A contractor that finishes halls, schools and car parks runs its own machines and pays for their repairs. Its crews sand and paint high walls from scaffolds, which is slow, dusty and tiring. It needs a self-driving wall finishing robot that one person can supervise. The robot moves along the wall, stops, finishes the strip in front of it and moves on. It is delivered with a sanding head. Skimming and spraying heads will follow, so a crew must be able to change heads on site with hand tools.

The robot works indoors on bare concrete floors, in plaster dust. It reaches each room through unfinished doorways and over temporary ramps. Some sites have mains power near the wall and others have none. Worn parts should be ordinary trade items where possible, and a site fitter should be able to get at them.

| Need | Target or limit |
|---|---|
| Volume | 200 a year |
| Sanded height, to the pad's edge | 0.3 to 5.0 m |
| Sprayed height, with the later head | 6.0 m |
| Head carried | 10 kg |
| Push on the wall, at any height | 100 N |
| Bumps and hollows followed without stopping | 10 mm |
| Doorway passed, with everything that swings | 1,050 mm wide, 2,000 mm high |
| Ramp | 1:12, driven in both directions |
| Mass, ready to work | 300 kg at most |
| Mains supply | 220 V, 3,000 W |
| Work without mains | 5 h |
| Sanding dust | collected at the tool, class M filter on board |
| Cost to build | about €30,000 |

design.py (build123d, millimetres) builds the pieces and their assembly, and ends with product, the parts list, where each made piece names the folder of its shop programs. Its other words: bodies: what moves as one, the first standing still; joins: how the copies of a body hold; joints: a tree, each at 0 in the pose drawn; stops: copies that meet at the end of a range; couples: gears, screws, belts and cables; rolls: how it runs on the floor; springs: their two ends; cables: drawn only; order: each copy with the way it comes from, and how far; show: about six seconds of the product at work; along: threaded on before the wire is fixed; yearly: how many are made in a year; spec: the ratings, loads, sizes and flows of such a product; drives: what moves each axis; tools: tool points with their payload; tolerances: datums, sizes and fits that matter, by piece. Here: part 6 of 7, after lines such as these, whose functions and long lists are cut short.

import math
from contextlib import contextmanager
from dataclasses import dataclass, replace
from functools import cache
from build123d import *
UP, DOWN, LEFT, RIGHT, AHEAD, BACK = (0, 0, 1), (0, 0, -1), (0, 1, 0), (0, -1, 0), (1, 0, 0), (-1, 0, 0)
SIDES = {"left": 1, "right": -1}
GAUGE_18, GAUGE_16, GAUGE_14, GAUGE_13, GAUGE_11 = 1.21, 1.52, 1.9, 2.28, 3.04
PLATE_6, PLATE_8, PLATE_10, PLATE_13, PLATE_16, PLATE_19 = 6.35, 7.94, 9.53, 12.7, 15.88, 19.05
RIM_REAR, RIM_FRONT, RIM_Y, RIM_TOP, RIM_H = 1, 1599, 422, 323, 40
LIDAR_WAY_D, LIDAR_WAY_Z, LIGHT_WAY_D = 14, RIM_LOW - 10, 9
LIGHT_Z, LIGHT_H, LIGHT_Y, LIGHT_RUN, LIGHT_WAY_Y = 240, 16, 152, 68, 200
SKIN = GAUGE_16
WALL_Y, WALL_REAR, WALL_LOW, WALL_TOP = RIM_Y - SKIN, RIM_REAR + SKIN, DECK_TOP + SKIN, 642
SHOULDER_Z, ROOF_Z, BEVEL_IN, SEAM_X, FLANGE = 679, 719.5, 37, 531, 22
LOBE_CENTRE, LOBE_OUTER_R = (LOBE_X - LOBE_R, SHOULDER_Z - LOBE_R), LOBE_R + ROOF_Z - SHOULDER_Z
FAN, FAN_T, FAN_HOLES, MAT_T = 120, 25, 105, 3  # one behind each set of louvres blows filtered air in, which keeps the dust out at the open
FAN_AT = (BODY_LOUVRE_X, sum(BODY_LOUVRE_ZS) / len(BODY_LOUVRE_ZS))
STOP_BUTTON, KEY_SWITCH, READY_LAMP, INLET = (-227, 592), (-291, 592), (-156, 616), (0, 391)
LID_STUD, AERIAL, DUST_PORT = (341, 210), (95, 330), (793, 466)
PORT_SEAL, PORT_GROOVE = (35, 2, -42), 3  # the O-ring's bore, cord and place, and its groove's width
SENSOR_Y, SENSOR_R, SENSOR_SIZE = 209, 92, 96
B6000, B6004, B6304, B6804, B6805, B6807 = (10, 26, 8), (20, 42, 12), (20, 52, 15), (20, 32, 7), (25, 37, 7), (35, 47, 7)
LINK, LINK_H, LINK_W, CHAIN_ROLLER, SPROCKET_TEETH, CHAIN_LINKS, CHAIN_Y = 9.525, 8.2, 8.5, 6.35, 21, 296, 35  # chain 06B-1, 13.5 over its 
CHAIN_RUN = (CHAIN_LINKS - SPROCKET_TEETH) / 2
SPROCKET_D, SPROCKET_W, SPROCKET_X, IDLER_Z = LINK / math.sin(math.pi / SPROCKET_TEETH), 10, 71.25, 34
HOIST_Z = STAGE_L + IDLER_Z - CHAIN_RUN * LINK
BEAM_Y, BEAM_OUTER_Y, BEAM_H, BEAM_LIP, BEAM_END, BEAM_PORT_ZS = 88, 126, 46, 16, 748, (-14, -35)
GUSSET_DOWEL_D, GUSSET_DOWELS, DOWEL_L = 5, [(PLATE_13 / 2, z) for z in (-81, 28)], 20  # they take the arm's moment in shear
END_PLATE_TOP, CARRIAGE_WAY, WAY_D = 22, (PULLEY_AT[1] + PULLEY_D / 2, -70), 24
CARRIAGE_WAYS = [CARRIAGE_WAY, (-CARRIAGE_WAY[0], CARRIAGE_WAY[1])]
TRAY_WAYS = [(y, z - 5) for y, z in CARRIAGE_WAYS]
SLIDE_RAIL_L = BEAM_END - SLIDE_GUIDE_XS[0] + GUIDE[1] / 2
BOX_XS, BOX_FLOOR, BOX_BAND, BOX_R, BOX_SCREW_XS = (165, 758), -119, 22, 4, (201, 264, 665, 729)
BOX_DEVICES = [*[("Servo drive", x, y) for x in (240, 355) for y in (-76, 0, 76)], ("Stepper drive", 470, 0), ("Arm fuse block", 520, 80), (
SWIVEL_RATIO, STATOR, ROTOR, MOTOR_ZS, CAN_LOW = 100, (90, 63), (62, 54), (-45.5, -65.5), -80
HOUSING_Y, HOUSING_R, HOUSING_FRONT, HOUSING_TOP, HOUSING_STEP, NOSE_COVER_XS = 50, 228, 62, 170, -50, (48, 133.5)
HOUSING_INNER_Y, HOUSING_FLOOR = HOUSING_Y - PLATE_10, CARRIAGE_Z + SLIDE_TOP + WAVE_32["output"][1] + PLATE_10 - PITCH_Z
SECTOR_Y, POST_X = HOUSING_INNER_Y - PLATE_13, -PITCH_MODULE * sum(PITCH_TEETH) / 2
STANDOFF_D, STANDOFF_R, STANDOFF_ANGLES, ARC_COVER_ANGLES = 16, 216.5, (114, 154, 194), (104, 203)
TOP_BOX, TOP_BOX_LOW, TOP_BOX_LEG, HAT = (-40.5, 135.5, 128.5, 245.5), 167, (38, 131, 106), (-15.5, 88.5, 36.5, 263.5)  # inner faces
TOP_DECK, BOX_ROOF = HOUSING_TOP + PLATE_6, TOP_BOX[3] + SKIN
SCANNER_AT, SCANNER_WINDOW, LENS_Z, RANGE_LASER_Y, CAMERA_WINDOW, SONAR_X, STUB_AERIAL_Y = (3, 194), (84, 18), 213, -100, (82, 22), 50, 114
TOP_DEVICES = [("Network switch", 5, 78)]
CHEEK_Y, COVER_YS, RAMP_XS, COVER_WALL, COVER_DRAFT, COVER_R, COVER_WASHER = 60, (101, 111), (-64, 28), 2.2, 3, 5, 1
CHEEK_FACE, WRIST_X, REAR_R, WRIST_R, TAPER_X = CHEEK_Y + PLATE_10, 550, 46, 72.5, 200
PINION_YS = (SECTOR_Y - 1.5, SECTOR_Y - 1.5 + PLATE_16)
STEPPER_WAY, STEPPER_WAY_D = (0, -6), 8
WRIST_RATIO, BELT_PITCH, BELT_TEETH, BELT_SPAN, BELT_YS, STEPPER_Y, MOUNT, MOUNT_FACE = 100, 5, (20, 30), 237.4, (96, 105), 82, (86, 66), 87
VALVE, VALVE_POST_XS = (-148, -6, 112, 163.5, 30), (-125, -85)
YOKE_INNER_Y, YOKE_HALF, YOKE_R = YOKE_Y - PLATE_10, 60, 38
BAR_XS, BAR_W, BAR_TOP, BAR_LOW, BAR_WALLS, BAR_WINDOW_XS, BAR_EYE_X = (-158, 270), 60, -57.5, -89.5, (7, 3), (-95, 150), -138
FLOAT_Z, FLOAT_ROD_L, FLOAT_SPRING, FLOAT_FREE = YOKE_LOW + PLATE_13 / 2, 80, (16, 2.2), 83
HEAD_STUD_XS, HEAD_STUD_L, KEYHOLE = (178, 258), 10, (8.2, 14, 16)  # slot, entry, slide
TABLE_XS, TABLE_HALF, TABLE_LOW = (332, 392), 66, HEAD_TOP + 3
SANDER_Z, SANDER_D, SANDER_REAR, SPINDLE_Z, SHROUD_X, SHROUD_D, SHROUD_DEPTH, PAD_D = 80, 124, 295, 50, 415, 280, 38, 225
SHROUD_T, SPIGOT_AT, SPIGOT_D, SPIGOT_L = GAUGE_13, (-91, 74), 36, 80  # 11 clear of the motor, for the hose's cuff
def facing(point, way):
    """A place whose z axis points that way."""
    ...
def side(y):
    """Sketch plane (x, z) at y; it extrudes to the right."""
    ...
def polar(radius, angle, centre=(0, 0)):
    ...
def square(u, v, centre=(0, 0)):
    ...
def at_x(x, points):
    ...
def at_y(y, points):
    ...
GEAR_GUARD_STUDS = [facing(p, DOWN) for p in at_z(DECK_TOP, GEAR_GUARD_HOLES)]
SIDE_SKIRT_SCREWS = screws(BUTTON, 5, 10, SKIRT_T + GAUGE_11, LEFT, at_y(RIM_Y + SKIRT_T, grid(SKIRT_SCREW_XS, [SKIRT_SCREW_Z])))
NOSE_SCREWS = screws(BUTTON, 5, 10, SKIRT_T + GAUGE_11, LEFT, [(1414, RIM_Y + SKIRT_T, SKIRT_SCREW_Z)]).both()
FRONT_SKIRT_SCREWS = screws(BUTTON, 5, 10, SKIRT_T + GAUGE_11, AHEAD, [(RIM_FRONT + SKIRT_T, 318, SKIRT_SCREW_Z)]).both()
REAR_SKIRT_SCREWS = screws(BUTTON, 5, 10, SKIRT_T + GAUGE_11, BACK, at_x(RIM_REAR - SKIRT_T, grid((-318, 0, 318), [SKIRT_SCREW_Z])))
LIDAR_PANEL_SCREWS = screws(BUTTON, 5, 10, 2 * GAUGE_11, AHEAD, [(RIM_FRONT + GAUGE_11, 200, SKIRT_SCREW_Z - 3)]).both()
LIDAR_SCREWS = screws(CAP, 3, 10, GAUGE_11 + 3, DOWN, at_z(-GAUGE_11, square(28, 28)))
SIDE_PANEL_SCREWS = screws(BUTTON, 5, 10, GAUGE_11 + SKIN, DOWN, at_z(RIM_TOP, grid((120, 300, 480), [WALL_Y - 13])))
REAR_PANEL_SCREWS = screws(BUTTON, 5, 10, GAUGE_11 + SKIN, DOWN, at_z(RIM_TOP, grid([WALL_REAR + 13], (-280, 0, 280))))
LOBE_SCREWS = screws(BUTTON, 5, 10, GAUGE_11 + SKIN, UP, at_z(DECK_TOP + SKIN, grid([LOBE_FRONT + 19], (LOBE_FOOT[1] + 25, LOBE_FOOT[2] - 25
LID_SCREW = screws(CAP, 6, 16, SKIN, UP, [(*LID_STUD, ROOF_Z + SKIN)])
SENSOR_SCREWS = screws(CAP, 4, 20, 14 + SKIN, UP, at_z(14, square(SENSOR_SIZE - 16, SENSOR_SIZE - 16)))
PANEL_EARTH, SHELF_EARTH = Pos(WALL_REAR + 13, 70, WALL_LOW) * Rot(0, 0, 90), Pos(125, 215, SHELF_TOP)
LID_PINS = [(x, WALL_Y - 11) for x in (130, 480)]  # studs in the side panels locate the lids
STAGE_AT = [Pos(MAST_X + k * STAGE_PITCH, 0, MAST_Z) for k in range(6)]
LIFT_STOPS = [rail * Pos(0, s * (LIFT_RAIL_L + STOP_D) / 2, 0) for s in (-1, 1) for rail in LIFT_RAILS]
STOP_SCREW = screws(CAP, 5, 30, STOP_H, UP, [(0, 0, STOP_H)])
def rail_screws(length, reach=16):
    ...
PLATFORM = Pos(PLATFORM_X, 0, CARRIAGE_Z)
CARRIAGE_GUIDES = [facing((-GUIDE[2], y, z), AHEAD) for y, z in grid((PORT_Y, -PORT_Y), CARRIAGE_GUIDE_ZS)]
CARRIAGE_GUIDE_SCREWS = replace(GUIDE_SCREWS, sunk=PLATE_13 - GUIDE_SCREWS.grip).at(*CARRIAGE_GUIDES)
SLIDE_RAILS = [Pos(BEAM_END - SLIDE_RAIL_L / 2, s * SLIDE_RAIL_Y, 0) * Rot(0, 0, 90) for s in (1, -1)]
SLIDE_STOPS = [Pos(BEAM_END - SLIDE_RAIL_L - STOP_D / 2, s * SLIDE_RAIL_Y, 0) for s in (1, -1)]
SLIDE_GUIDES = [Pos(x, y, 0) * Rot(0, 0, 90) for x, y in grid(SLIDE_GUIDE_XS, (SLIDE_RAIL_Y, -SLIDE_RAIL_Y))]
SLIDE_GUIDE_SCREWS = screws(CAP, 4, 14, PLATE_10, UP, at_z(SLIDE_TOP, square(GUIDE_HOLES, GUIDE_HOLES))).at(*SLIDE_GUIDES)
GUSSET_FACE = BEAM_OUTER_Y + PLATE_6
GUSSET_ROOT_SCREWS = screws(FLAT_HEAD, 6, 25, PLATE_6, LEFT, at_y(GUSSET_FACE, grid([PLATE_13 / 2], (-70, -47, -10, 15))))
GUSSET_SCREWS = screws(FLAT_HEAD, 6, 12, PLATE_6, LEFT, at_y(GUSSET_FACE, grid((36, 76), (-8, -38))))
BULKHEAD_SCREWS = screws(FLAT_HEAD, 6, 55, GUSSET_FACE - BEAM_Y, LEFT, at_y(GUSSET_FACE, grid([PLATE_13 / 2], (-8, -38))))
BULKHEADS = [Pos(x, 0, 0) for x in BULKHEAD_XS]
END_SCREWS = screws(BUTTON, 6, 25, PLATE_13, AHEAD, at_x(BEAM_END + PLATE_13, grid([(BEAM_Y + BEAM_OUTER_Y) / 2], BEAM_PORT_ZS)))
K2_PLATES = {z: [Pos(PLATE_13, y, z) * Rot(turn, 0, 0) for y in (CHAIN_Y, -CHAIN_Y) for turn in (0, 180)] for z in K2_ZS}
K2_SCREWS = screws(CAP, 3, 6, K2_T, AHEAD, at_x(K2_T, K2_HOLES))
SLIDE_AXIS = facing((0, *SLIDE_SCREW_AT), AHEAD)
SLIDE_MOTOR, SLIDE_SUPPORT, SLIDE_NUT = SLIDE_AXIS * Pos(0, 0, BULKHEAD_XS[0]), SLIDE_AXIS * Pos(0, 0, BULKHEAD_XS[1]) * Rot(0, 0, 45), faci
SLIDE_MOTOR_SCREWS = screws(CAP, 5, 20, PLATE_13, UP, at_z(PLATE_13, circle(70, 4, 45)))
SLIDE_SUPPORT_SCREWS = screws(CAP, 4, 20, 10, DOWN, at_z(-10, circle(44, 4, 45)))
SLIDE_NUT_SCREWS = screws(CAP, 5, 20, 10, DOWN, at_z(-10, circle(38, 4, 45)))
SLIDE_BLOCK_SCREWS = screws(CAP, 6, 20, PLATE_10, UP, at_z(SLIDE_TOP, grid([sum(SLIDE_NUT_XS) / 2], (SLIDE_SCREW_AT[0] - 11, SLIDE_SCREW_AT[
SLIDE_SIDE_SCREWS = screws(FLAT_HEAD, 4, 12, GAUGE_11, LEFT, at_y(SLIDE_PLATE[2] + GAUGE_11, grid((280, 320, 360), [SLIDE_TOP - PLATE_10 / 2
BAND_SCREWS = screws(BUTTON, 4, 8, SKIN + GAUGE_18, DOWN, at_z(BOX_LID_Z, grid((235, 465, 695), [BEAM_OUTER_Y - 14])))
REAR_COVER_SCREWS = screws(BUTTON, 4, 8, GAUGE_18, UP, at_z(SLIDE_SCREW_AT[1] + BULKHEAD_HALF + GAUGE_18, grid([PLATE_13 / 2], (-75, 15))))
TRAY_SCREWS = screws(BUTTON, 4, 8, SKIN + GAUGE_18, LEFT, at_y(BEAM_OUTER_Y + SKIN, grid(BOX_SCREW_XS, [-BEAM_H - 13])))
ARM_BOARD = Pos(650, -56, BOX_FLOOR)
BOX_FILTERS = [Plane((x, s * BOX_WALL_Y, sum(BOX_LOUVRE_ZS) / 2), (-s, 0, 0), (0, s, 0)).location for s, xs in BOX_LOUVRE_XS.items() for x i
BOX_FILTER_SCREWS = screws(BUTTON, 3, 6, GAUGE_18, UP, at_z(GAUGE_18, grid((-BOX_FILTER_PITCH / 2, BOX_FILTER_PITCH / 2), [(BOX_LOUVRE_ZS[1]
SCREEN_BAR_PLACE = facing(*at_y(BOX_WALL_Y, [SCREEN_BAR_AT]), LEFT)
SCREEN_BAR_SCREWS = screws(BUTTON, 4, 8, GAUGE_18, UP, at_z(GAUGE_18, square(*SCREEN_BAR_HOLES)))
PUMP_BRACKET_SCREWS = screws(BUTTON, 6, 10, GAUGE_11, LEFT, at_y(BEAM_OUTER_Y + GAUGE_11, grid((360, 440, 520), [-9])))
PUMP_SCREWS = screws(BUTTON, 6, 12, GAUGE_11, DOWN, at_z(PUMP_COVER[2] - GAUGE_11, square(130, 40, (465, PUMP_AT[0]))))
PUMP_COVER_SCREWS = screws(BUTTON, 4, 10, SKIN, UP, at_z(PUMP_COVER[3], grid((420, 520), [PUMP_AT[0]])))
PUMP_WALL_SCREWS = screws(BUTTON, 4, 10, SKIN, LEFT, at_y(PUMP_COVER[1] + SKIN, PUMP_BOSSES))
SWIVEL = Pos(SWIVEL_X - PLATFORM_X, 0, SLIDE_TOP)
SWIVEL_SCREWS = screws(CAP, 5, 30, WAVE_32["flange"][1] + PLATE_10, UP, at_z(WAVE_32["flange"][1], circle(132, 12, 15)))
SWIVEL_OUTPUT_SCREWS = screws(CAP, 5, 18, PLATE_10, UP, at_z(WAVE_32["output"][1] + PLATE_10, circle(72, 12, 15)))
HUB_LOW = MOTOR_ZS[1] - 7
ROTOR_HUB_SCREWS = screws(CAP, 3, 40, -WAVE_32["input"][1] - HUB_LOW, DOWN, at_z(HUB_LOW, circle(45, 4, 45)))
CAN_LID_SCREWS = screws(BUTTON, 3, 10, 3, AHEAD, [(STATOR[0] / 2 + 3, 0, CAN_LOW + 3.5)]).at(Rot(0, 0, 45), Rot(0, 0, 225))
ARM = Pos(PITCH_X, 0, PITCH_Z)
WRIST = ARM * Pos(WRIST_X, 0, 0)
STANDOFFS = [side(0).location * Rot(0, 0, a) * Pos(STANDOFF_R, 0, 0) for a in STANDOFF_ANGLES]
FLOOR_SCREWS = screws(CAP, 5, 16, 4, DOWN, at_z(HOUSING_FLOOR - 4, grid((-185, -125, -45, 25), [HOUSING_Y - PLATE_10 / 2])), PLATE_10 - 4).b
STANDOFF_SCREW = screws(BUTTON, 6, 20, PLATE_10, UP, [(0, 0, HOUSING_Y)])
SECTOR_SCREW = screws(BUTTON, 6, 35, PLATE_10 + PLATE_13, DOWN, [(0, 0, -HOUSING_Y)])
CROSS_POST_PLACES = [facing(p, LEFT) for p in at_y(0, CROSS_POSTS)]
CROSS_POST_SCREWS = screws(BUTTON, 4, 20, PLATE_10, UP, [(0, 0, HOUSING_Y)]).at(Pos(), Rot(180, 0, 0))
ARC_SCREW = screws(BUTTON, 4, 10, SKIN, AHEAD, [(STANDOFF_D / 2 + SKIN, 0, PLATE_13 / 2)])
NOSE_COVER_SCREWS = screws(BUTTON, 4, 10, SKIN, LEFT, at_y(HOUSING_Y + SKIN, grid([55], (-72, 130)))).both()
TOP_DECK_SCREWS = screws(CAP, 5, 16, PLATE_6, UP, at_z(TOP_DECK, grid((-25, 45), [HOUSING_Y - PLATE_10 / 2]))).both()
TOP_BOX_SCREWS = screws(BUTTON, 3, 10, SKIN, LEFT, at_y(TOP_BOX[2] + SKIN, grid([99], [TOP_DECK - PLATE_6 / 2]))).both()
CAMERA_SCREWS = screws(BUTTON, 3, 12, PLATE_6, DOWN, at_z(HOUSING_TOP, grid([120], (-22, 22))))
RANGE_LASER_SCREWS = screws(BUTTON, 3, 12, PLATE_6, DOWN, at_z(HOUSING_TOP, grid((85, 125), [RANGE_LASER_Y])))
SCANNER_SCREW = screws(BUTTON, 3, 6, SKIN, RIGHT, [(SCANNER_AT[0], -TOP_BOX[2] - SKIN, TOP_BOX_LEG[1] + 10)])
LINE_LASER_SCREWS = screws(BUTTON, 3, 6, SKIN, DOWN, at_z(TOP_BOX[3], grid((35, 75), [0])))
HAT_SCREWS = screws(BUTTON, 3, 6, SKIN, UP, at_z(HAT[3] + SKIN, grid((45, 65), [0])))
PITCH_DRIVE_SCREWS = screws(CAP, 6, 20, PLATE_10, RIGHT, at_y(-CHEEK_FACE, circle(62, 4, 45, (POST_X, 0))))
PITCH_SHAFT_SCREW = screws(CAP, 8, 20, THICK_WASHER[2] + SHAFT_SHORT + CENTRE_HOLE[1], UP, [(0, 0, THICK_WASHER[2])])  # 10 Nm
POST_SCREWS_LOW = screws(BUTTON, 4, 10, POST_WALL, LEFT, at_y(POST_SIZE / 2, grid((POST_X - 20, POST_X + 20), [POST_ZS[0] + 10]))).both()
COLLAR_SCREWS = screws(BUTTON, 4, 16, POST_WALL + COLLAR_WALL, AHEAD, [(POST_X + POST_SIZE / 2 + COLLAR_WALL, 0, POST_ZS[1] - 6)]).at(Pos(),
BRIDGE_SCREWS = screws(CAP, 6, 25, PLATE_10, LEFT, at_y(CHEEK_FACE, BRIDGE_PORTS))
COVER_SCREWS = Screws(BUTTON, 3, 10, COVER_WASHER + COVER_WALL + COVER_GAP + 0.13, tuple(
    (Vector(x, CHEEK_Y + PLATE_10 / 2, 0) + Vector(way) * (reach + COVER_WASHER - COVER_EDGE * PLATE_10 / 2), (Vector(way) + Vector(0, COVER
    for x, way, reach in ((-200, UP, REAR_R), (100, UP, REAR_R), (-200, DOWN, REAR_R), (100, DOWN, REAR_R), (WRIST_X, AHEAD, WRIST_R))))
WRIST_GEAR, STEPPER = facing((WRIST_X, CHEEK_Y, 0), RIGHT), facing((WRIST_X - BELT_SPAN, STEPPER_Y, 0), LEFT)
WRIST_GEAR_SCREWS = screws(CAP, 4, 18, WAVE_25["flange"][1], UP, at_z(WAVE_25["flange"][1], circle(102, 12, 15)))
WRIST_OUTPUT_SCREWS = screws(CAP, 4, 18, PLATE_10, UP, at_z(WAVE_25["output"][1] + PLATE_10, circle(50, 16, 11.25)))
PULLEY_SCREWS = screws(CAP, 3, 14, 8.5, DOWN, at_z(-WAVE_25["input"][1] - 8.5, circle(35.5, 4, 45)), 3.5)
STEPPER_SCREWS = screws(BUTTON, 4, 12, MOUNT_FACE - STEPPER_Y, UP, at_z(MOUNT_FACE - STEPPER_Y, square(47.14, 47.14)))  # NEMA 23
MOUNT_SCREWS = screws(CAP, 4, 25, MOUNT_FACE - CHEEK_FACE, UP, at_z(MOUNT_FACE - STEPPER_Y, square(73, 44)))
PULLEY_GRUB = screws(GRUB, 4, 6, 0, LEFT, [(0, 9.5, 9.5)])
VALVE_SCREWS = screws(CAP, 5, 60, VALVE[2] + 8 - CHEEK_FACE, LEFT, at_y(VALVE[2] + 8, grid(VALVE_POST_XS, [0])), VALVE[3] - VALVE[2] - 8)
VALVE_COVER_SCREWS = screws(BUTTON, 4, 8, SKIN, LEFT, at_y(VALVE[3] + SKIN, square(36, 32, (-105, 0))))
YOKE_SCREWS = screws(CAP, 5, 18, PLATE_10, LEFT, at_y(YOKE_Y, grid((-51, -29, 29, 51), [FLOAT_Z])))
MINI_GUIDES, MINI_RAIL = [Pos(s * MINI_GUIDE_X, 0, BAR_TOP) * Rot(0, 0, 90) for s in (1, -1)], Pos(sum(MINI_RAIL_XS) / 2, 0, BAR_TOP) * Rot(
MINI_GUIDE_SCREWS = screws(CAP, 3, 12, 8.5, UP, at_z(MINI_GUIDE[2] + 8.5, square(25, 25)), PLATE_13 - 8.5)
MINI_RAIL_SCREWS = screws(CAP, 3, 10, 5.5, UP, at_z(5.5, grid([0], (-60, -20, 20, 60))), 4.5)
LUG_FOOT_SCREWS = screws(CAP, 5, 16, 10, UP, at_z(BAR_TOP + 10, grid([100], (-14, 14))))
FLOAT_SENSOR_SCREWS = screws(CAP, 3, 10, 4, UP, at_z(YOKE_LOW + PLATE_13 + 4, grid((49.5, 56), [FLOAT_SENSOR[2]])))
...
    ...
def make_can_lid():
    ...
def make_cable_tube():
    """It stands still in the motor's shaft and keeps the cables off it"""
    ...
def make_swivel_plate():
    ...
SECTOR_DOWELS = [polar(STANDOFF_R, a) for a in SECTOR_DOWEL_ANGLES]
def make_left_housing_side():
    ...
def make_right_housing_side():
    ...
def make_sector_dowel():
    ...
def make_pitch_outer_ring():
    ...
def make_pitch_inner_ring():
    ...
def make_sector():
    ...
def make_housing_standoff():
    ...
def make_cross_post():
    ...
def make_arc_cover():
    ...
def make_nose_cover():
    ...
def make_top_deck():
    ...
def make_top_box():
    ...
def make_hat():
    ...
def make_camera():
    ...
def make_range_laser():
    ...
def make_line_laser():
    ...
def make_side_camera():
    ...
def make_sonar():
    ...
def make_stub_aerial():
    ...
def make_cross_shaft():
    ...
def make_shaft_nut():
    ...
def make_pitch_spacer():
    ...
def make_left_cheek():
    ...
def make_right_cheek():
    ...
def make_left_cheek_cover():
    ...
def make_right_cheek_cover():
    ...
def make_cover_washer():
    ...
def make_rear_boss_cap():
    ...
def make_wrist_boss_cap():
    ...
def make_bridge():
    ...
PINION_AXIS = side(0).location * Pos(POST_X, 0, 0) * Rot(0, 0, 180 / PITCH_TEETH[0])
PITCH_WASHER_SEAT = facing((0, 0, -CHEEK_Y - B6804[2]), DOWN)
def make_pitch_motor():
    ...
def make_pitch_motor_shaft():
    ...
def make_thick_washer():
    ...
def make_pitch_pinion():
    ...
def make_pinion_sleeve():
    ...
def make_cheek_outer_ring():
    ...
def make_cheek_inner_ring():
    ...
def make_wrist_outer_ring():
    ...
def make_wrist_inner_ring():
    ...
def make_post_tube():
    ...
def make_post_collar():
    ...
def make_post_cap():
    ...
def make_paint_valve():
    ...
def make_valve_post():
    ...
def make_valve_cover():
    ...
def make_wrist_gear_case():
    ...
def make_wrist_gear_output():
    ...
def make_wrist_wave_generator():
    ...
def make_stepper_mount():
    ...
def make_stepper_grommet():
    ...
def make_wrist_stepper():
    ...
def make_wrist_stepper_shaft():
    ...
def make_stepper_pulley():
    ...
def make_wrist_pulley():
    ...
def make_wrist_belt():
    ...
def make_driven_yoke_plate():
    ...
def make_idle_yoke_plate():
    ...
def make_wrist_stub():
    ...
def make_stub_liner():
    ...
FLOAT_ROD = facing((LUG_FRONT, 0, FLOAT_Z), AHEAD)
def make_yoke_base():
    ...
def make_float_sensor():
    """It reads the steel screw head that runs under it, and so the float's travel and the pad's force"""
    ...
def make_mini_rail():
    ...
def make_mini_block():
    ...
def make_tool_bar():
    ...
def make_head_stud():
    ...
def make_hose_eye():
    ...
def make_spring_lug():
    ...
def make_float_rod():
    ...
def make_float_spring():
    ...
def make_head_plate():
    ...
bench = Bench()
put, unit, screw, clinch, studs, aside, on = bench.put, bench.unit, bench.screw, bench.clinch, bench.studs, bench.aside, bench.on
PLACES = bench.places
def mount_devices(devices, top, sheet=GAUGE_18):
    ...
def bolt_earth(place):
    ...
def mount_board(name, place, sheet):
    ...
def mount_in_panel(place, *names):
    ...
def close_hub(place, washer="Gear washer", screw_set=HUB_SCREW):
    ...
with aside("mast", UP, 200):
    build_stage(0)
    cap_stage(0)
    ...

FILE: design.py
def build_platform():
    on("carriage", PLATFORM)
    plate = put("Carriage plate")
    put("Hoist cord grip", facing((0, *CARRIAGE_WAYS[1]), BACK), travel=20, join=("press", plate))
    put("Runner block", *CARRIAGE_GUIDES, way=DOWN, travel=30)
    screw(CARRIAGE_GUIDE_SCREWS)
    put("Supply plug", facing((0, *CARRIAGE_WAY), BACK), travel=40)
    put("Panel nut", facing((PLATE_13, *CARRIAGE_WAY), AHEAD), travel=20)
    for hand, s in SIDES.items():
        put("Gusset dowel", *[facing(p, (0, s, 0)) for p in at_y(s * (GUSSET_FACE - DOWEL_L), GUSSET_DOWELS)], travel=25, join=("press", plate))
        put(f"{hand.capitalize()} gusset", way=(0, s, 0))
        put(f"{hand.capitalize()} beam", way=AHEAD, travel=220)
    screw(GUSSET_ROOT_SCREWS.both(), GUSSET_SCREWS.both())
    with aside("slide drive", UP, 100):
        put("Motor bulkhead", BULKHEADS[0])
        unit(SLIDE_MOTOR, [("Slide motor", None), ("Slide motor shaft", "slide screw")], DOWN, 40)
        screw(SLIDE_MOTOR_SCREWS.at(SLIDE_MOTOR))
        on("slide screw")
        coupling = put("Slide coupling", SLIDE_MOTOR, travel=30, join=("clamp", "Slide motor shaft-1"))
        with aside("slide spindle", AHEAD, 30):
            spindle, _ = unit(Pos(), [("Slide screw", None, SLIDE_SUPPORT), ("Slide nut", "slide", SLIDE_NUT)])
            on("slide")
            put("Slide nut block", way=BACK)
            screw(SLIDE_NUT_SCREWS.at(SLIDE_NUT))
            on("carriage")
            with aside("slide support", BACK, 80):
                put("Bearing bulkhead", BULKHEADS[1])
                unit(SLIDE_SUPPORT, [("Slide support", None), ("Slide support ring", "slide screw")], DOWN, 30)
                screw(SLIDE_SUPPORT_SCREWS.at(SLIDE_SUPPORT))
    screw(BULKHEAD_SCREWS.at(*BULKHEADS).both())
    put("Rear cover", travel=30)
    screw(REAR_COVER_SCREWS.at(*BULKHEADS))
    put("Slide rail", *SLIDE_RAILS, travel=30)
    put("Stop sleeve", *SLIDE_STOPS, travel=30)
    screw(rail_screws(SLIDE_RAIL_L).at(*SLIDE_RAILS), STOP_SCREW.at(*SLIDE_STOPS))
    on("slide")
    for pair in (SLIDE_GUIDES[:2], SLIDE_GUIDES[2:]):
        put("Runner block", *pair, way=RIGHT, travel=SLIDE_RAIL_L + 5)
    on("carriage")
    with aside("end plate", AHEAD, 40):
        plate = put("End plate")
        outer, _ = unit(SLIDE_AXIS * Pos(0, 0, BEAM_END), [("End outer ring", None), ("End inner ring", "slide screw")], DOWN, 20)
    screw(END_SCREWS.both())
    bench.joins += [[coupling, spindle, "clamp"], [outer, plate, "press"]]
    on("slide")
    with aside("swivel", UP, 140):
        put("Slide plate")
        unit(SWIVEL, [("Swivel gear case", None), ("Swivel gear output", "housing"), ("Swivel wave generator", "swivel rotor")], travel=60)
        can = put("Motor can", SWIVEL, way=DOWN, travel=50)
        screw(SWIVEL_SCREWS.at(SWIVEL))
        on("swivel rotor")
        hub = put("Rotor hub", SWIVEL, way=DOWN, travel=50)
        screw(ROTOR_HUB_SCREWS.at(SWIVEL))
        on("slide")
        for z, fixed, turning in ((MOTOR_ZS[1], "Swivel stator", "Swivel rotor"), (HUB_LOW + 1, "Encoder reader", "Encoder ring")):
            pair = unit(SWIVEL * Pos(0, 0, z), [(fixed, None), (turning, "swivel rotor")], DOWN, 50)
            bench.joins += [[pair[0], can, "glue"], [pair[1], hub, "glue"]]
        with aside("can lid", DOWN, 130):
            lid = put("Can lid", SWIVEL * Pos(0, 0, CAN_LOW))
            put("Cable tube", SWIVEL, travel=30, join=("press", lid))
        screw(CAN_LID_SCREWS.at(SWIVEL))
    screw(SLIDE_GUIDE_SCREWS, SLIDE_BLOCK_SCREWS)
    for hand, s in SIDES.items():
        put(f"{hand.capitalize()} slide guard", way=(0, s, 0), travel=20)
    screw(SLIDE_SIDE_SCREWS.both())
    on("carriage")
    with aside("box lid", DOWN, 30):
        for hand in SIDES:
            put(f"{hand.capitalize()} box band")
        lid = put("Box lid", way=DOWN, travel=40)
        put("Slot brush", LID_SLOT_AT, way=DOWN, travel=20, join=("glue", lid))
    screw(BAND_SCREWS.both())
    with aside("driver box", DOWN, 60):
        tray = put("Box tray")
        clinch(TRAY_SCREWS.both(), tray)
        put("Tray grommet", *[facing(p, BACK) for p in at_x(BOX_XS[0] - GAUGE_18, TRAY_WAYS)], travel=10, join=("press", tray))
        mount_board("Arm board", ARM_BOARD, tray)
        put("Louvre filter", *BOX_FILTERS, way=DOWN, travel=10)
        put("Screen bar", SCREEN_BAR_PLACE, way=DOWN, travel=10)
        screw(BOX_FILTER_SCREWS.at(*BOX_FILTERS), SCREEN_BAR_SCREWS.at(SCREEN_BAR_PLACE))
        mount_devices(BOX_DEVICES, BOX_FLOOR + GAUGE_18)
    screw(TRAY_SCREWS.both())
    put("Pump bracket", way=LEFT, travel=30)
    screw(PUMP_BRACKET_SCREWS)
    put("Feed pump")
    put("Pump cover")
    screw(PUMP_SCREWS, PUMP_COVER_SCREWS, PUMP_WALL_SCREWS)


def fit_bearing(kind, place, housing, shaft, shaft_body):
    outer, inner = unit(place, [(f"{kind} outer ring", None), (f"{kind} inner ring", shaft_body)], DOWN, 12)
    bench.joins += [[outer, housing, "press"], [inner, shaft, "press"]]


def build_housing():
    on("housing", ARM)
    with aside("housing", UP):
        put("Swivel plate")
        wall = put("Left housing side")
        put("Sector dowel", *[facing(p, RIGHT) for p in at_y(HOUSING_Y, SECTOR_DOWELS)], travel=25, join=("press", wall))
        put("Sector", side(HOUSING_INNER_Y).location)
        put("Housing standoff", *STANDOFFS)
        screw(SECTOR_SCREW.at(*STANDOFFS))
        walls = {1: wall, -1: put("Right housing side", way=RIGHT, travel=20)}
        screw(STANDOFF_SCREW.at(*STANDOFFS), FLOOR_SCREWS)
    screw(SWIVEL_OUTPUT_SCREWS.at(ARM.inverse() * PLATFORM * SWIVEL))
    put("Cross post", *CROSS_POST_PLACES, way=AHEAD, travel=240)
    screw(CROSS_POST_SCREWS.at(*CROSS_POST_PLACES))
    for s, wall in walls.items():
        fit_bearing("Pitch", facing((0, s * HOUSING_Y, 0), (0, -s, 0)), wall, "Cross shaft-1", "arm")
    put("Arc cover", side(0).location, way=(*polar(1, STANDOFF_ANGLES[1]), 0), travel=30)
    put("Nose cover", way=AHEAD)
    screw(ARC_SCREW.at(*STANDOFFS), NOSE_COVER_SCREWS)
    with aside("top deck", UP, 80):
        put("Top deck")
        put("Camera")
        put("Range laser")
        screw(CAMERA_SCREWS, RANGE_LASER_SCREWS)
        mount_devices(TOP_DEVICES, TOP_DECK, PLATE_6)
    screw(TOP_DECK_SCREWS)
    with aside("top box", UP, 130):
        put("Top box")
        put("Side camera", way=LEFT, travel=30)
        put("Line laser")
        put("Hat")
        screw(SCANNER_SCREW, LINE_LASER_SCREWS, HAT_SCREWS)
        mount_in_panel(facing((SONAR_X, TOP_BOX[2] + SKIN, LENS_Z), LEFT), "Sonar")
        aerial = facing((TOP_BOX[0] - SKIN, STUB_AERIAL_Y, LENS_Z), BACK)
        put("Stub aerial", aerial, travel=30)
        put("Nut 12", aerial * facing((0, 0, -SKIN), DOWN), travel=20)
    screw(TOP_BOX_SCREWS)


def build_wrist():
    on("wrist", WRIST)
    with aside("yoke", RIGHT):
        put("Yoke base")
        put("Mini block", *MINI_GUIDES, way=DOWN, travel=20)
        put("Driven yoke plate", way=LEFT, travel=20)
        screw(MINI_GUIDE_SCREWS.at(*MINI_GUIDES), YOKE_SCREWS)
    screw(WRIST_OUTPUT_SCREWS.at(Pos(-WRIST_X, 0, 0) * WRIST_GEAR))
    plate = put("Idle yoke plate", way=RIGHT, travel=20)
    stub = put("Wrist stub", facing((0, 0, 0), RIGHT), travel=20, join=("press", plate))
    put("Stub liner", facing((0, -CHEEK_Y - B6805[2], 0), RIGHT), travel=45, join=("press", stub))
    screw(YOKE_SCREWS.right())
    on("tool bar")
    with aside("tool bar", AHEAD, 260):
        put("Tool bar")
        put("Mini rail", MINI_RAIL, travel=20)
        put("Spring lug", travel=20)
        screw(MINI_RAIL_SCREWS.at(MINI_RAIL), LUG_FOOT_SCREWS)
        put("Head stud", *[Pos(x, 0, BAR_TOP + HEAD_STUD_L) for x in HEAD_STUD_XS], travel=25)
        put("Hose eye", facing((BAR_EYE_X, 0, BAR_LOW), DOWN), travel=15)
    on("wrist")
    put("Float spring", facing((YOKE_HALF, 0, FLOAT_Z), AHEAD), way=LEFT, travel=40)
    put("Float rod", FLOAT_ROD, travel=100)
    put("Float sensor", travel=30)
    screw(FLOAT_SENSOR_SCREWS)


def build_arm():
    on("arm", ARM)
    put("Cross shaft", side(0).location, travel=140)
    put("Pitch spacer", *[facing((0, s * HOUSING_Y, 0), (0, s, 0)) for s in (1, -1)], travel=40)
    with aside("right cheek", RIGHT, 160):
        cheek = put("Right cheek")
        fit_bearing("Wrist", facing((WRIST_X, -CHEEK_Y, 0), RIGHT), cheek, "Wrist stub-1", "wrist")
        put("Bridge", way=LEFT, travel=20)
        unit(Pos(), [("Pitch motor", None), ("Pitch motor shaft", "pitch pinion", PINION_AXIS)], LEFT, 20)
        put("Post tube", travel=200)
        put("Post cap", travel=20)
        put("Post collar", travel=50)
        screw(BRIDGE_SCREWS.right(), PITCH_DRIVE_SCREWS, POST_SCREWS_LOW, COLLAR_SCREWS)
        on("pitch pinion")
        put("Pitch pinion", PINION_AXIS * Pos(0, 0, -PINION_YS[1]), way=DOWN, travel=50)
        put("Pinion sleeve", PINION_AXIS * Pos(0, 0, -CHEEK_Y), way=DOWN, travel=30)
    on("arm")
    with aside("left cheek", LEFT, 160):
        cheek = put("Left cheek")
        outer, _ = unit(facing((POST_X, CHEEK_Y, 0), LEFT), [("Cheek outer ring", None), ("Cheek inner ring", "pitch pinion")], DOWN, 12)
        bench.joins.append([outer, cheek, "press"])
        unit(WRIST_GEAR, [("Wrist gear case", None), ("Wrist gear output", "wrist"), ("Wrist wave generator", "wrist input")], travel=50)
        screw(WRIST_GEAR_SCREWS.at(WRIST_GEAR))
        with aside("stepper", LEFT, 130):
            mount = put("Stepper mount", STEPPER)
            put("Stepper grommet", STEPPER * facing((-MOUNT[0] / 2, *STEPPER_WAY), BACK), travel=10, join=("press", mount))
            unit(STEPPER, [("Wrist stepper", None), ("Wrist stepper shaft", "wrist rotor")], DOWN, 40)
            screw(STEPPER_SCREWS.at(STEPPER))
            on("wrist rotor")
            put("Stepper pulley", STEPPER, travel=30)
            screw(PULLEY_GRUB.at(STEPPER))
        on("wrist input")
        put("Wrist pulley", WRIST_GEAR, way=DOWN, travel=20)
        screw(PULLEY_SCREWS.at(WRIST_GEAR))
        on("arm")
        put("Wrist belt", STEPPER * Pos(0, 0, BELT_YS[0] - STEPPER_Y), in_place="wound")  # laid over both pulleys while the motor is slack
        screw(MOUNT_SCREWS.at(STEPPER))
        build_wrist()
    on("arm", ARM)
    screw(BRIDGE_SCREWS)
    put("Shaft nut", *[facing((0, s * CHEEK_FACE, 0), (0, s, 0)) for s in (1, -1)], travel=15)
    on("pitch pinion")
    close_hub(PINION_AXIS * PITCH_WASHER_SEAT, "Thick washer", PITCH_SHAFT_SCREW)
    on("arm")
    for hand, s in SIDES.items():
        cover = put(f"{hand.capitalize()} cheek cover", way=(0, s, 0), travel=70)
        for name, x, y in zip(("Rear boss cap", "Wrist boss cap"), (POST_X, WRIST_X), COVER_YS):
            put(name, facing((x, s * y, 0), (0, s, 0)), travel=10, join=("glue", cover))
    put("Cover washer", *COVER_SCREWS.both().places(COVER_WASHER), travel=10)
    screw(COVER_SCREWS.both())
    put("Valve post", *[facing((x, CHEEK_FACE, 0), LEFT) for x in VALVE_POST_XS], travel=50)
    put("Paint valve", way=LEFT, travel=20)
    screw(VALVE_SCREWS)
    put("Valve cover", way=LEFT, travel=70)
    screw(VALVE_COVER_SCREWS)


def build_head():
    on("tool bar", WRIST)
    with aside("head", path=[(KEYHOLE[2], 0, 0), (0, 0, 30)]):
        put("Head plate")
        unit(Pos(), [("Turn actuator", None), ("Turn output", "head")], DOWN, 30)
        put("Head guard")
        screw(TURN_DRIVE_SCREWS, GUARD_SCREWS)
        on("head")
        put("Turntable")
        screw(TABLE_SCREWS)
        put("Sander upright", way=AHEAD, travel=30)
        for s in (1, -1):
            put("Sander strut", Pos(0, s * (TABLE_HALF + GAUGE_11 / 2), 0), way=(0, s, 0), travel=20)
        unit(SPINDLE, [("Sander motor", None), ("Sander cowl", None), ("Sander spindle", "pad")], DOWN, 65)
        screw(UPRIGHT_SCREWS, STRUT_LOW_SCREW.both(), STRUT_SCREWS.both(), SANDER_SCREWS.at(SPINDLE))
        with aside("shroud", AHEAD, 130):
            shroud = put("Shroud", SPINDLE)
            put("Dust spigot", facing((SHROUD_X, *SPIGOT_AT), BACK), travel=20, join=("glue", shroud))
            put("Brush ring", SPINDLE * Pos(0, 0, SHROUD_DEPTH - 12), travel=20, join=("glue", shroud))
        screw(SHROUD_SCREWS.at(SPINDLE))
        on("pad")
        put("Sanding pad", SPINDLE, travel=40)
    on("tool bar")
    screw(HEAD_SCREWS)


with aside("arm unit", path=[(0, 0, 162), (400, 0, 0)]):
    build_platform()
    build_housing()
    build_arm()
on("stage 5", STAGE_AT[5])
put("Stop sleeve", *LIFT_STOPS[2:], travel=30)
screw(STOP_SCREW.at(*LIFT_STOPS[2:]))
put("Carriage chain", *[facing((SPROCKET_X, s * CHAIN_Y, HOIST_Z + CHAIN_RUN * LINK / 2), LEFT) for s in (1, -1)], in_place="wound")  # each is closed by a link
on("carriage", PLATFORM)
for z, places in K2_PLATES.items():
    way_in = [(28, 0, 0), (0, 0, math.copysign(400, z))]
    put("Attachment plate", *places, path=way_in)
    screw(K2_SCREWS.at(*places), path=way_in)
build_head()

on("chassis", Pos())
with aside("rear panel", BACK):
    panel = put("Rear panel")
    clinch(REAR_PANEL_SCREWS, panel)
    studs([PANEL_EARTH * Pos(0, 0, -SKIN)], panel)
    bolt_earth(PANEL_EARTH)
    mount_in_panel(facing((RIM_REAR, *STOP_BUTTON), BACK), "Stop button body", "Stop button head")
    mount_in_panel(facing((RIM_REAR, *KEY_SWITCH), BACK), "Key switch")
    mount_in_panel(facing((RIM_REAR, *INLET), BACK), "Mains inlet")
    put("Ready lamp", facing((RIM_REAR, *READY_LAMP), BACK), way=DOWN, travel=20, join=("glue", panel))
screw(REAR_PANEL_SCREWS)
for hand, s in SIDES.items():
    name, handed = hand.capitalize(), lambda screw_set: screw_set if s > 0 else screw_set.right()
    with aside(f"{hand} panel", (0, s, 0)):
        wall = put(f"{name} panel")
        clinch(handed(SIDE_PANEL_SCREWS), wall)
        studs([Pos(x, s * y, WALL_TOP - SKIN) for x, y in LID_PINS], wall)
        fan = facing((FAN_AT[0], s * WALL_Y, FAN_AT[1]), (0, -s, 0))
        studs([fan * Pos(x, y, -SKIN) for x, y in square(FAN_HOLES, FAN_HOLES)], wall, 4)
        put("Filter mat", fan, travel=50)
        put("Fan", fan * Pos(0, 0, MAT_T), travel=50)
        put("Nut 4", *[fan * Pos(x, y, MAT_T + FAN_T) for x, y in square(FAN_HOLES, FAN_HOLES)], travel=15)
    with aside(f"{hand} lobe", (0, s, 0), 400):
        wall = put(f"{name} lobe side")
        top = put(f"{name} lobe top", way=(0, -s, 0), join=("weld", wall))
        put("Lobe corner", Plane((LOBE_CENTRE[0], s * WALL_Y, LOBE_CENTRE[1]), (1, 0, 1), (0, s, 0)).location, join=("weld", wall, top))
        bracket = put("Sensor bracket", Pos(0, s * SENSOR_Y, 0), way=BACK, join=("weld", top))
        sensor = Pos(0, s * SENSOR_Y, 0) * SENSOR
        clinch(SENSOR_SCREWS.at(sensor), bracket)
        unit(sensor, [("Lobe sensor", None), ("Lobe sensor glass", None)])
        screw(SENSOR_SCREWS.at(sensor))
    screw(handed(SIDE_PANEL_SCREWS), handed(LOBE_SCREWS))
with aside("dust port", LEFT, 120):
    port = facing((DUST_PORT[0], RIM_Y, DUST_PORT[1]), LEFT)
    put("Dust port", port, join=("glue", "Left lobe side-1"))
    put("Port seal", port * Pos(0, 0, PORT_SEAL[2]), way=DOWN, travel=20)
with aside("left lid", path=[(0, 0, 60), (0, 450, 0)]):
    put("Left lid")
    mount_in_panel(Pos(*AERIAL, ROOF_Z + SKIN), "Aerial")
put("Right lid", path=[(0, 0, 60), (0, -450, 0)])
screw(LID_SCREW.both())

on("chassis", Pos())
put("Left skirt", way=LEFT)
put("Right skirt", way=RIGHT)
screw(SIDE_SKIRT_SCREWS.both())
skirt = put("Rear skirt", way=BACK)
screw(REAR_SKIRT_SCREWS)
put("Light grommet", *[facing((RIM_REAR, s * LIGHT_WAY_Y, LIGHT_Z), AHEAD) for s in (1, -1)], travel=10, join=("press", skirt))
put("Light strip", Pos(0, 0, LIGHT_Z), Pos(0, 0, LIGHT_Z) * Rot(180, 0, 0), way=BACK, join=("glue", skirt))

put("Front skirt", way=AHEAD, travel=260)
screw(NOSE_SCREWS, FRONT_SKIRT_SCREWS)
put("Gear guard", way=DOWN)
put("Nut 5", *[place * Pos(0, 0, GAUGE_11 + GAUGE_18) for place in GEAR_GUARD_STUDS], travel=15)
panel = put("Lidar panel", way=AHEAD)
put("Lidar grommet", facing((RIM_FRONT + GAUGE_11, 0, LIDAR_WAY_Z), AHEAD), travel=10, join=("press", panel))
screw(LIDAR_PANEL_SCREWS)
put("Lidar collar", LIDAR)
put("Lidar", LIDAR)
screw(LIDAR_SCREWS.at(LIDAR))


if __name__ == "__main__":
    assembly = Compound(children=[
        *[at * make_long_tube() for at in PLACES["Long tube"]],  # Long tube
        *[at * make_bearer() for at in PLACES["Bearer"]],  # Bearer
        *[at * make_axle_tube() for at in PLACES["Axle tube"]],  # Axle tube
        *[at * make_side_rim() for at in PLACES["Side rim"]],  # Side rim
        *[at * make_clinch_nut_5() for at in PLACES["Clinch nut 5"]],  # Clinch nut 5
        *[at * make_rear_rim() for at in PLACES["Rear rim"]],  # Rear rim
        *[at * make_front_rim() for at in PLACES["Front rim"]],  # Front rim
        *[at * make_mounting_pad() for at in PLACES["Mounting pad"]],  # Mounting pad
        *[at * make_frame_post() for at in PLACES["Frame post"]],  # Frame post
        *[at * make_wheel_hanger() for at in PLACES["Wheel hanger"]],  # Wheel hanger
        *[at * make_spring_seat() for at in PLACES["Spring seat"]],  # Spring seat
        *[at * make_rivet_nut() for at in PLACES["Rivet nut"]],  # Rivet nut
        *[at * make_deck() for at in PLACES["Deck"]],  # Deck
        *[at * make_stud_5() for at in PLACES["Stud 5"]],  # Stud 5
        *[at * make_deck_grommet() for at in PLACES["Deck grommet"]],  # Deck grommet
        *[at * make_lobe_stud() for at in PLACES["Lobe stud"]],  # Lobe stud
        *[at * make_converter() for at in PLACES["Converter"]],  # Converter
        *[at * make_brake_chopper() for at in PLACES["Brake chopper"]],  # Brake chopper
        *[at * make_battery() for at in PLACES["Battery"]],  # Battery
        *[at * make_earth_lug() for at in PLACES["Earth lug"]],  # Earth lug
        *[at * make_nut_5() for at in PLACES["Nut 5"]],  # Nut 5
        *[at * make_dust_extractor() for at in PLACES["Dust extractor"]],  # Dust extractor
        *[at * make_pulley_stand() for at in PLACES["Pulley stand"]],  # Pulley stand
        *[at * make_guide_pulley() for at in PLACES["Guide pulley"]],  # Guide pulley
        *[at * make_reel_stand() for at in PLACES["Reel stand"]],  # Reel stand
        *[at * make_reel_drum() for at in PLACES["Reel drum"]],  # Reel drum
        *[at * make_power_shelf() for at in PLACES["Power shelf"]],  # Power shelf
        *[at * make_charger() for at in PLACES["Charger"]],  # Charger
        *[at * make_breaker() for at in PLACES["Breaker"]],  # Breaker
        *[at * make_contactor() for at in PLACES["Contactor"]],  # Contactor
        *[at * make_safety_relay() for at in PLACES["Safety relay"]],  # Safety relay
        *[at * make_bus_block() for at in PLACES["Bus block"]],  # Bus block
        *[at * make_fuse_block() for at in PLACES["Fuse block"]],  # Fuse block
        *[at * make_lid_post() for at in PLACES["Lid post"]],  # Lid post
        *[at * make_control_shelf() for at in PLACES["Control shelf"]],  # Control shelf
        *[at * make_board_standoff() for at in PLACES["Board standoff"]],  # Board standoff
        *[at * make_base_board() for at in PLACES["Base board"]],  # Base board
        *[at * make_servo_drive() for at in PLACES["Servo drive"]],  # Servo drive
        *[at * make_lift_drive() for at in PLACES["Lift drive"]],  # Lift drive
        *[at * make_computer() for at in PLACES["Computer"]],  # Computer
        *[at * make_router() for at in PLACES["Router"]],  # Router
        *[at * make_castor_plate() for at in PLACES["Castor plate"]],  # Castor plate
        *[at * make_castor_fork() for at in PLACES["Castor fork"]],  # Castor fork
        *[at * make_castor_wheel() for at in PLACES["Castor wheel"]],  # Castor wheel
        *[at * make_jack_case() for at in PLACES["Jack case"]],  # Jack case
        *[at * make_jack_ram() for at in PLACES["Jack ram"]],  # Jack ram
        *[at * make_load_cell() for at in PLACES["Load cell"]],  # Load cell
        *[at * make_jack_foot() for at in PLACES["Jack foot"]],  # Jack foot
        *[at * make_swing_arm() for at in PLACES["Swing arm"]],  # Swing arm
        *[at * make_pivot_boss() for at in PLACES["Pivot boss"]],  # Pivot boss
        *[at * make_pivot_bush() for at in PLACES["Pivot bush"]],  # Pivot bush
        *[at * make_wheel_motor() for at in PLACES["Wheel motor"]],  # Wheel motor
        *[at * make_wheel_shaft() for at in PLACES["Wheel shaft"]],  # Wheel shaft
        *[at * make_wheel_spring() for at in PLACES["Wheel spring"]],  # Wheel spring
        *[at * make_drive_wheel() for at in PLACES["Drive wheel"]],  # Drive wheel
        *[at * make_shaft_washer() for at in PLACES["Shaft washer"]],  # Shaft washer
        *[at * make_pivot_pin() for at in PLACES["Pivot pin"]],  # Pivot pin
        *[at * make_nut_10() for at in PLACES["Nut 10"]],  # Nut 10
        *[at * make_base_stage() for at in PLACES["Base stage"]],  # Base stage
        *[at * make_anchor_bracket() for at in PLACES["Anchor bracket"]],  # Anchor bracket
        *[at * make_thin_nut_10() for at in PLACES["Thin nut 10"]],  # Thin nut 10
        *[at * make_anchor_bolt() for at in PLACES["Anchor bolt"]],  # Anchor bolt
        *[at * make_cap_block() for at in PLACES["Cap block"]],  # Cap block
        *[at * make_keeper() for at in PLACES["Keeper"]],  # Keeper
        *[at * make_steady_block() for at in PLACES["Steady block"]],  # Steady block
        *[at * make_steady_outer_ring() for at in PLACES["Steady outer ring"]],  # Steady outer ring
        *[at * make_steady_inner_ring() for at in PLACES["Steady inner ring"]],  # Steady inner ring
        *[at * make_driven_stage() for at in PLACES["Driven stage"]],  # Driven stage
        *[at * make_track_roller() for at in PLACES["Track roller"]],  # Track roller
        *[at * make_side_pad() for at in PLACES["Side pad"]],  # Side pad
        *[at * make_nut_8() for at in PLACES["Nut 8"]],  # Nut 8
        *[at * make_lift_nut_block() for at in PLACES["Lift nut block"]],  # Lift nut block
        *[at * make_sheave_axle() for at in PLACES["Sheave axle"]],  # Sheave axle
        *[at * make_sheave() for at in PLACES["Sheave"]],  # Sheave
        *[at * make_sheave_outer_ring() for at in PLACES["Sheave outer ring"]],  # Sheave outer ring
        *[at * make_sheave_inner_ring() for at in PLACES["Sheave inner ring"]],  # Sheave inner ring
        *[at * make_middle_stage() for at in PLACES["Middle stage"]],  # Middle stage
        *[at * make_narrow_sheave_axle() for at in PLACES["Narrow sheave axle"]],  # Narrow sheave axle
        *[at * make_last_stage() for at in PLACES["Last stage"]],  # Last stage
        *[at * make_hoist_pedestal() for at in PLACES["Hoist pedestal"]],  # Hoist pedestal
        *[at * make_hoist_motor() for at in PLACES["Hoist motor"]],  # Hoist motor
        *[at * make_hoist_shaft() for at in PLACES["Hoist shaft"]],  # Hoist shaft
        *[at * make_lift_rail() for at in PLACES["Lift rail"]],  # Lift rail
        *[at * make_stop_sleeve() for at in PLACES["Stop sleeve"]],  # Stop sleeve
        *[at * make_idler_axle() for at in PLACES["Idler axle"]],  # Idler axle
        *[at * make_idler_spacer() for at in PLACES["Idler spacer"]],  # Idler spacer
        *[at * make_idler_sprocket() for at in PLACES["Idler sprocket"]],  # Idler sprocket
        *[at * make_idler_sleeve() for at in PLACES["Idler sleeve"]],  # Idler sleeve
        *[at * make_ear() for at in PLACES["Ear"]],  # Ear
        *[at * make_drive_sprocket() for at in PLACES["Drive sprocket"]],  # Drive sprocket
        *[at * make_gear_washer() for at in PLACES["Gear washer"]],  # Gear washer
        *[at * make_lift_screw() for at in PLACES["Lift screw"]],  # Lift screw
        *[at * make_lift_nut() for at in PLACES["Lift nut"]],  # Lift nut
        *[at * make_foot_plate() for at in PLACES["Foot plate"]],  # Foot plate
        *[at * make_lift_support() for at in PLACES["Lift support"]],  # Lift support
        *[at * make_lift_support_ring() for at in PLACES["Lift support ring"]],  # Lift support ring
        *[at * make_lift_motor() for at in PLACES["Lift motor"]],  # Lift motor
        *[at * make_lift_motor_shaft() for at in PLACES["Lift motor shaft"]],  # Lift motor shaft
        *[at * make_lift_gear() for at in PLACES["Lift gear"]],  # Lift gear
        *[at * make_lift_pinion() for at in PLACES["Lift pinion"]],  # Lift pinion
        *[at * make_cowl_bar() for at in PLACES["Cowl bar"]],  # Cowl bar
        *[at * make_tie_bar() for at in PLACES["Tie bar"]],  # Tie bar
        *[at * make_cowl_back() for at in PLACES["Cowl back"]],  # Cowl back
        *[at * make_left_cowl_side() for at in PLACES["Left cowl side"]],  # Left cowl side
        *[at * make_cowl_corner() for at in PLACES["Cowl corner"]],  # Cowl corner
        *[at * make_right_cowl_side() for at in PLACES["Right cowl side"]],  # Right cowl side
        *[at * make_beacon_base() for at in PLACES["Beacon base"]],  # Beacon base
        *[at * make_beacon_lens() for at in PLACES["Beacon lens"]],  # Beacon lens
        *[at * make_panel_nut() for at in PLACES["Panel nut"]],  # Panel nut
        *[at * make_charge_lamp() for at in PLACES["Charge lamp"]],  # Charge lamp
        *[at * make_brace_foot() for at in PLACES["Brace foot"]],  # Brace foot
        *[at * make_brace() for at in PLACES["Brace"]],  # Brace
        *[at * make_brace_lug() for at in PLACES["Brace lug"]],  # Brace lug
        *[at * make_eye_plate() for at in PLACES["Eye plate"]],  # Eye plate
        *[at * make_cowl_eye() for at in PLACES["Cowl eye"]],  # Cowl eye
        *[at * make_brace_head() for at in PLACES["Brace head"]],  # Brace head
        *[at * make_carriage_plate() for at in PLACES["Carriage plate"]],  # Carriage plate
        *[at * make_hoist_cord_grip() for at in PLACES["Hoist cord grip"]],  # Hoist cord grip
        *[at * make_runner_block() for at in PLACES["Runner block"]],  # Runner block
        *[at * make_supply_plug() for at in PLACES["Supply plug"]],  # Supply plug
        *[at * make_gusset_dowel() for at in PLACES["Gusset dowel"]],  # Gusset dowel
        *[at * make_left_gusset() for at in PLACES["Left gusset"]],  # Left gusset
        *[at * make_left_beam() for at in PLACES["Left beam"]],  # Left beam
        *[at * make_right_gusset() for at in PLACES["Right gusset"]],  # Right gusset
        *[at * make_right_beam() for at in PLACES["Right beam"]],  # Right beam
        *[at * make_motor_bulkhead() for at in PLACES["Motor bulkhead"]],  # Motor bulkhead
        *[at * make_slide_motor() for at in PLACES["Slide motor"]],  # Slide motor
        *[at * make_slide_motor_shaft() for at in PLACES["Slide motor shaft"]],  # Slide motor shaft
        *[at * make_slide_coupling() for at in PLACES["Slide coupling"]],  # Slide coupling
        *[at * make_slide_screw() for at in PLACES["Slide screw"]],  # Slide screw
        *[at * make_slide_nut() for at in PLACES["Slide nut"]],  # Slide nut
        *[at * make_slide_nut_block() for at in PLACES["Slide nut block"]],  # Slide nut block
        *[at * make_bearing_bulkhead() for at in PLACES["Bearing bulkhead"]],  # Bearing bulkhead
        *[at * make_slide_support() for at in PLACES["Slide support"]],  # Slide support
        *[at * make_slide_support_ring() for at in PLACES["Slide support ring"]],  # Slide support ring
        *[at * make_rear_cover() for at in PLACES["Rear cover"]],  # Rear cover
        *[at * make_slide_rail() for at in PLACES["Slide rail"]],  # Slide rail
        *[at * make_end_plate() for at in PLACES["End plate"]],  # End plate
        *[at * make_end_outer_ring() for at in PLACES["End outer ring"]],  # End outer ring
        *[at * make_end_inner_ring() for at in PLACES["End inner ring"]],  # End inner ring
        *[at * make_slide_plate() for at in PLACES["Slide plate"]],  # Slide plate
        *[at * make_swivel_gear_case() for at in PLACES["Swivel gear case"]],  # Swivel gear case
        *[at * make_swivel_gear_output() for at in PLACES["Swivel gear output"]],  # Swivel gear output
        *[at * make_swivel_wave_generator() for at in PLACES["Swivel wave generator"]],  # Swivel wave generator
        *[at * make_motor_can() for at in PLACES["Motor can"]],  # Motor can
        *[at * make_rotor_hub() for at in PLACES["Rotor hub"]],  # Rotor hub
        *[at * make_swivel_stator() for at in PLACES["Swivel stator"]],  # Swivel stator
        *[at * make_swivel_rotor() for at in PLACES["Swivel rotor"]],  # Swivel rotor
        *[at * make_encoder_reader() for at in PLACES["Encoder reader"]],  # Encoder reader
        *[at * make_encoder_ring() for at in PLACES["Encoder ring"]],  # Encoder ring
        *[at * make_can_lid() for at in PLACES["Can lid"]],  # Can lid
        *[at * make_cable_tube() for at in PLACES["Cable tube"]],  # Cable tube
        *[at * make_left_slide_guard() for at in PLACES["Left slide guard"]],  # Left slide guard
        *[at * make_right_slide_guard() for at in PLACES["Right slide guard"]],  # Right slide guard
        *[at * make_left_box_band() for at in PLACES["Left box band"]],  # Left box band
        *[at * make_right_box_band() for at in PLACES["Right box band"]],  # Right box band
        *[at * make_box_lid() for at in PLACES["Box lid"]],  # Box lid
        *[at * make_slot_brush() for at in PLACES["Slot brush"]],  # Slot brush
        *[at * make_box_tray() for at in PLACES["Box tray"]],  # Box tray
        *[at * make_clinch_nut_4() for at in PLACES["Clinch nut 4"]],  # Clinch nut 4
        *[at * make_tray_grommet() for at in PLACES["Tray grommet"]],  # Tray grommet
        *[at * make_arm_board() for at in PLACES["Arm board"]],  # Arm board
        *[at * make_louvre_filter() for at in PLACES["Louvre filter"]],  # Louvre filter
        *[at * make_screen_bar() for at in PLACES["Screen bar"]],  # Screen bar
        *[at * make_stepper_drive() for at in PLACES["Stepper drive"]],  # Stepper drive
        *[at * make_arm_fuse_block() for at in PLACES["Arm fuse block"]],  # Arm fuse block
        *[at * make_pump_bracket() for at in PLACES["Pump bracket"]],  # Pump bracket
        *[at * make_feed_pump() for at in PLACES["Feed pump"]],  # Feed pump
        *[at * make_pump_cover() for at in PLACES["Pump cover"]],  # Pump cover
        *[at * make_swivel_plate() for at in PLACES["Swivel plate"]],  # Swivel plate
        *[at * make_left_housing_side() for at in PLACES["Left housing side"]],  # Left housing side
        *[at * make_sector_dowel() for at in PLACES["Sector dowel"]],  # Sector dowel
        *[at * make_sector() for at in PLACES["Sector"]],  # Sector
        *[at * make_housing_standoff() for at in PLACES["Housing standoff"]],  # Housing standoff
        *[at * make_right_housing_side() for at in PLACES["Right housing side"]],  # Right housing side
        *[at * make_cross_post() for at in PLACES["Cross post"]],  # Cross post
        *[at * make_pitch_outer_ring() for at in PLACES["Pitch outer ring"]],  # Pitch outer ring
        *[at * make_pitch_inner_ring() for at in PLACES["Pitch inner ring"]],  # Pitch inner ring
        *[at * make_arc_cover() for at in PLACES["Arc cover"]],  # Arc cover
        *[at * make_nose_cover() for at in PLACES["Nose cover"]],  # Nose cover
        *[at * make_top_deck() for at in PLACES["Top deck"]],  # Top deck
        *[at * make_camera() for at in PLACES["Camera"]],  # Camera
        *[at * make_range_laser() for at in PLACES["Range laser"]],  # Range laser
        *[at * make_network_switch() for at in PLACES["Network switch"]],  # Network switch
        *[at * make_top_box() for at in PLACES["Top box"]],  # Top box
        *[at * make_side_camera() for at in PLACES["Side camera"]],  # Side camera
        *[at * make_line_laser() for at in PLACES["Line laser"]],  # Line laser
        *[at * make_hat() for at in PLACES["Hat"]],  # Hat
        *[at * make_sonar() for at in PLACES["Sonar"]],  # Sonar
        *[at * make_stub_aerial() for at in PLACES["Stub aerial"]],  # Stub aerial
        *[at * make_nut_12() for at in PLACES["Nut 12"]],  # Nut 12
        *[at * make_cross_shaft() for at in PLACES["Cross shaft"]],  # Cross shaft
        *[at * make_pitch_spacer() for at in PLACES["Pitch spacer"]],  # Pitch spacer
        *[at * make_right_cheek() for at in PLACES["Right cheek"]],  # Right cheek
        *[at * make_wrist_outer_ring() for at in PLACES["Wrist outer ring"]],  # Wrist outer ring
        *[at * make_wrist_inner_ring() for at in PLACES["Wrist inner ring"]],  # Wrist inner ring
        *[at * make_bridge() for at in PLACES["Bridge"]],  # Bridge
        *[at * make_pitch_motor() for at in PLACES["Pitch motor"]],  # Pitch motor
        *[at * make_pitch_motor_shaft() for at in PLACES["Pitch motor shaft"]],  # Pitch motor shaft
        *[at * make_post_tube() for at in PLACES["Post tube"]],  # Post tube
        *[at * make_post_cap() for at in PLACES["Post cap"]],  # Post cap
        *[at * make_post_collar() for at in PLACES["Post collar"]],  # Post collar
        *[at * make_pitch_pinion() for at in PLACES["Pitch pinion"]],  # Pitch pinion
        *[at * make_pinion_sleeve() for at in PLACES["Pinion sleeve"]],  # Pinion sleeve
        *[at * make_left_cheek() for at in PLACES["Left cheek"]],  # Left cheek
        *[at * make_cheek_outer_ring() for at in PLACES["Cheek outer ring"]],  # Cheek outer ring
        *[at * make_cheek_inner_ring() for at in PLACES["Cheek inner ring"]],  # Cheek inner ring
        *[at * make_thick_washer() for at in PLACES["Thick washer"]],  # Thick washer
        *[at * make_wrist_gear_case() for at in PLACES["Wrist gear case"]],  # Wrist gear case
        *[at * make_wrist_gear_output() for at in PLACES["Wrist gear output"]],  # Wrist gear output
        *[at * make_wrist_wave_generator() for at in PLACES["Wrist wave generator"]],  # Wrist wave generator
        *[at * make_stepper_mount() for at in PLACES["Stepper mount"]],  # Stepper mount
        *[at * make_stepper_grommet() for at in PLACES["Stepper grommet"]],  # Stepper grommet
        *[at * make_wrist_stepper() for at in PLACES["Wrist stepper"]],  # Wrist stepper
        *[at * make_wrist_stepper_shaft() for at in PLACES["Wrist stepper shaft"]],  # Wrist stepper shaft
        *[at * make_stepper_pulley() for at in PLACES["Stepper pulley"]],  # Stepper pulley
        *[at * make_wrist_pulley() for at in PLACES["Wrist pulley"]],  # Wrist pulley
        *[at * make_wrist_belt() for at in PLACES["Wrist belt"]],  # Wrist belt
        *[at * make_yoke_base() for at in PLACES["Yoke base"]],  # Yoke base
        *[at * make_mini_block() for at in PLACES["Mini block"]],  # Mini block
        *[at * make_driven_yoke_plate() for at in PLACES["Driven yoke plate"]],  # Driven yoke plate
        *[at * make_idle_yoke_plate() for at in PLACES["Idle yoke plate"]],  # Idle yoke plate
        *[at * make_wrist_stub() for at in PLACES["Wrist stub"]],  # Wrist stub
        *[at * make_stub_liner() for at in PLACES["Stub liner"]],  # Stub liner
        *[at * make_tool_bar() for at in PLACES["Tool bar"]],  # Tool bar
        *[at * make_mini_rail() for at in PLACES["Mini rail"]],  # Mini rail
        *[at * make_spring_lug() for at in PLACES["Spring lug"]],  # Spring lug
        *[at * make_head_stud() for at in PLACES["Head stud"]],  # Head stud
        *[at * make_hose_eye() for at in PLACES["Hose eye"]],  # Hose eye
        *[at * make_float_spring() for at in PLACES["Float spring"]],  # Float spring
        *[at * make_float_rod() for at in PLACES["Float rod"]],  # Float rod
        *[at * make_float_sensor() for at in PLACES["Float sensor"]],  # Float sensor
        *[at * make_shaft_nut() for at in PLACES["Shaft nut"]],  # Shaft nut
        *[at * make_left_cheek_cover() for at in PLACES["Left cheek cover"]],  # Left cheek cover
        *[at * make_rear_boss_cap() for at in PLACES["Rear boss cap"]],  # Rear boss cap
        *[at * make_wrist_boss_cap() for at in PLACES["Wrist boss cap"]],  # Wrist boss cap
        *[at * make_right_cheek_cover() for at in PLACES["Right cheek cover"]],  # Right cheek cover
        *[at * make_cover_washer() for at in PLACES["Cover washer"]],  # Cover washer
        *[at * make_valve_post() for at in PLACES["Valve post"]],  # Valve post
        *[at * make_paint_valve() for at in PLACES["Paint valve"]],  # Paint valve
        *[at * make_valve_cover() for at in PLACES["Valve cover"]],  # Valve cover
        *[at * make_carriage_chain() for at in PLACES["Carriage chain"]],  # Carriage chain
        *[at * make_attachment_plate() for at in PLACES["Attachment plate"]],  # Attachment plate
        *[at * make_head_plate() for at in PLACES["Head plate"]],  # Head plate
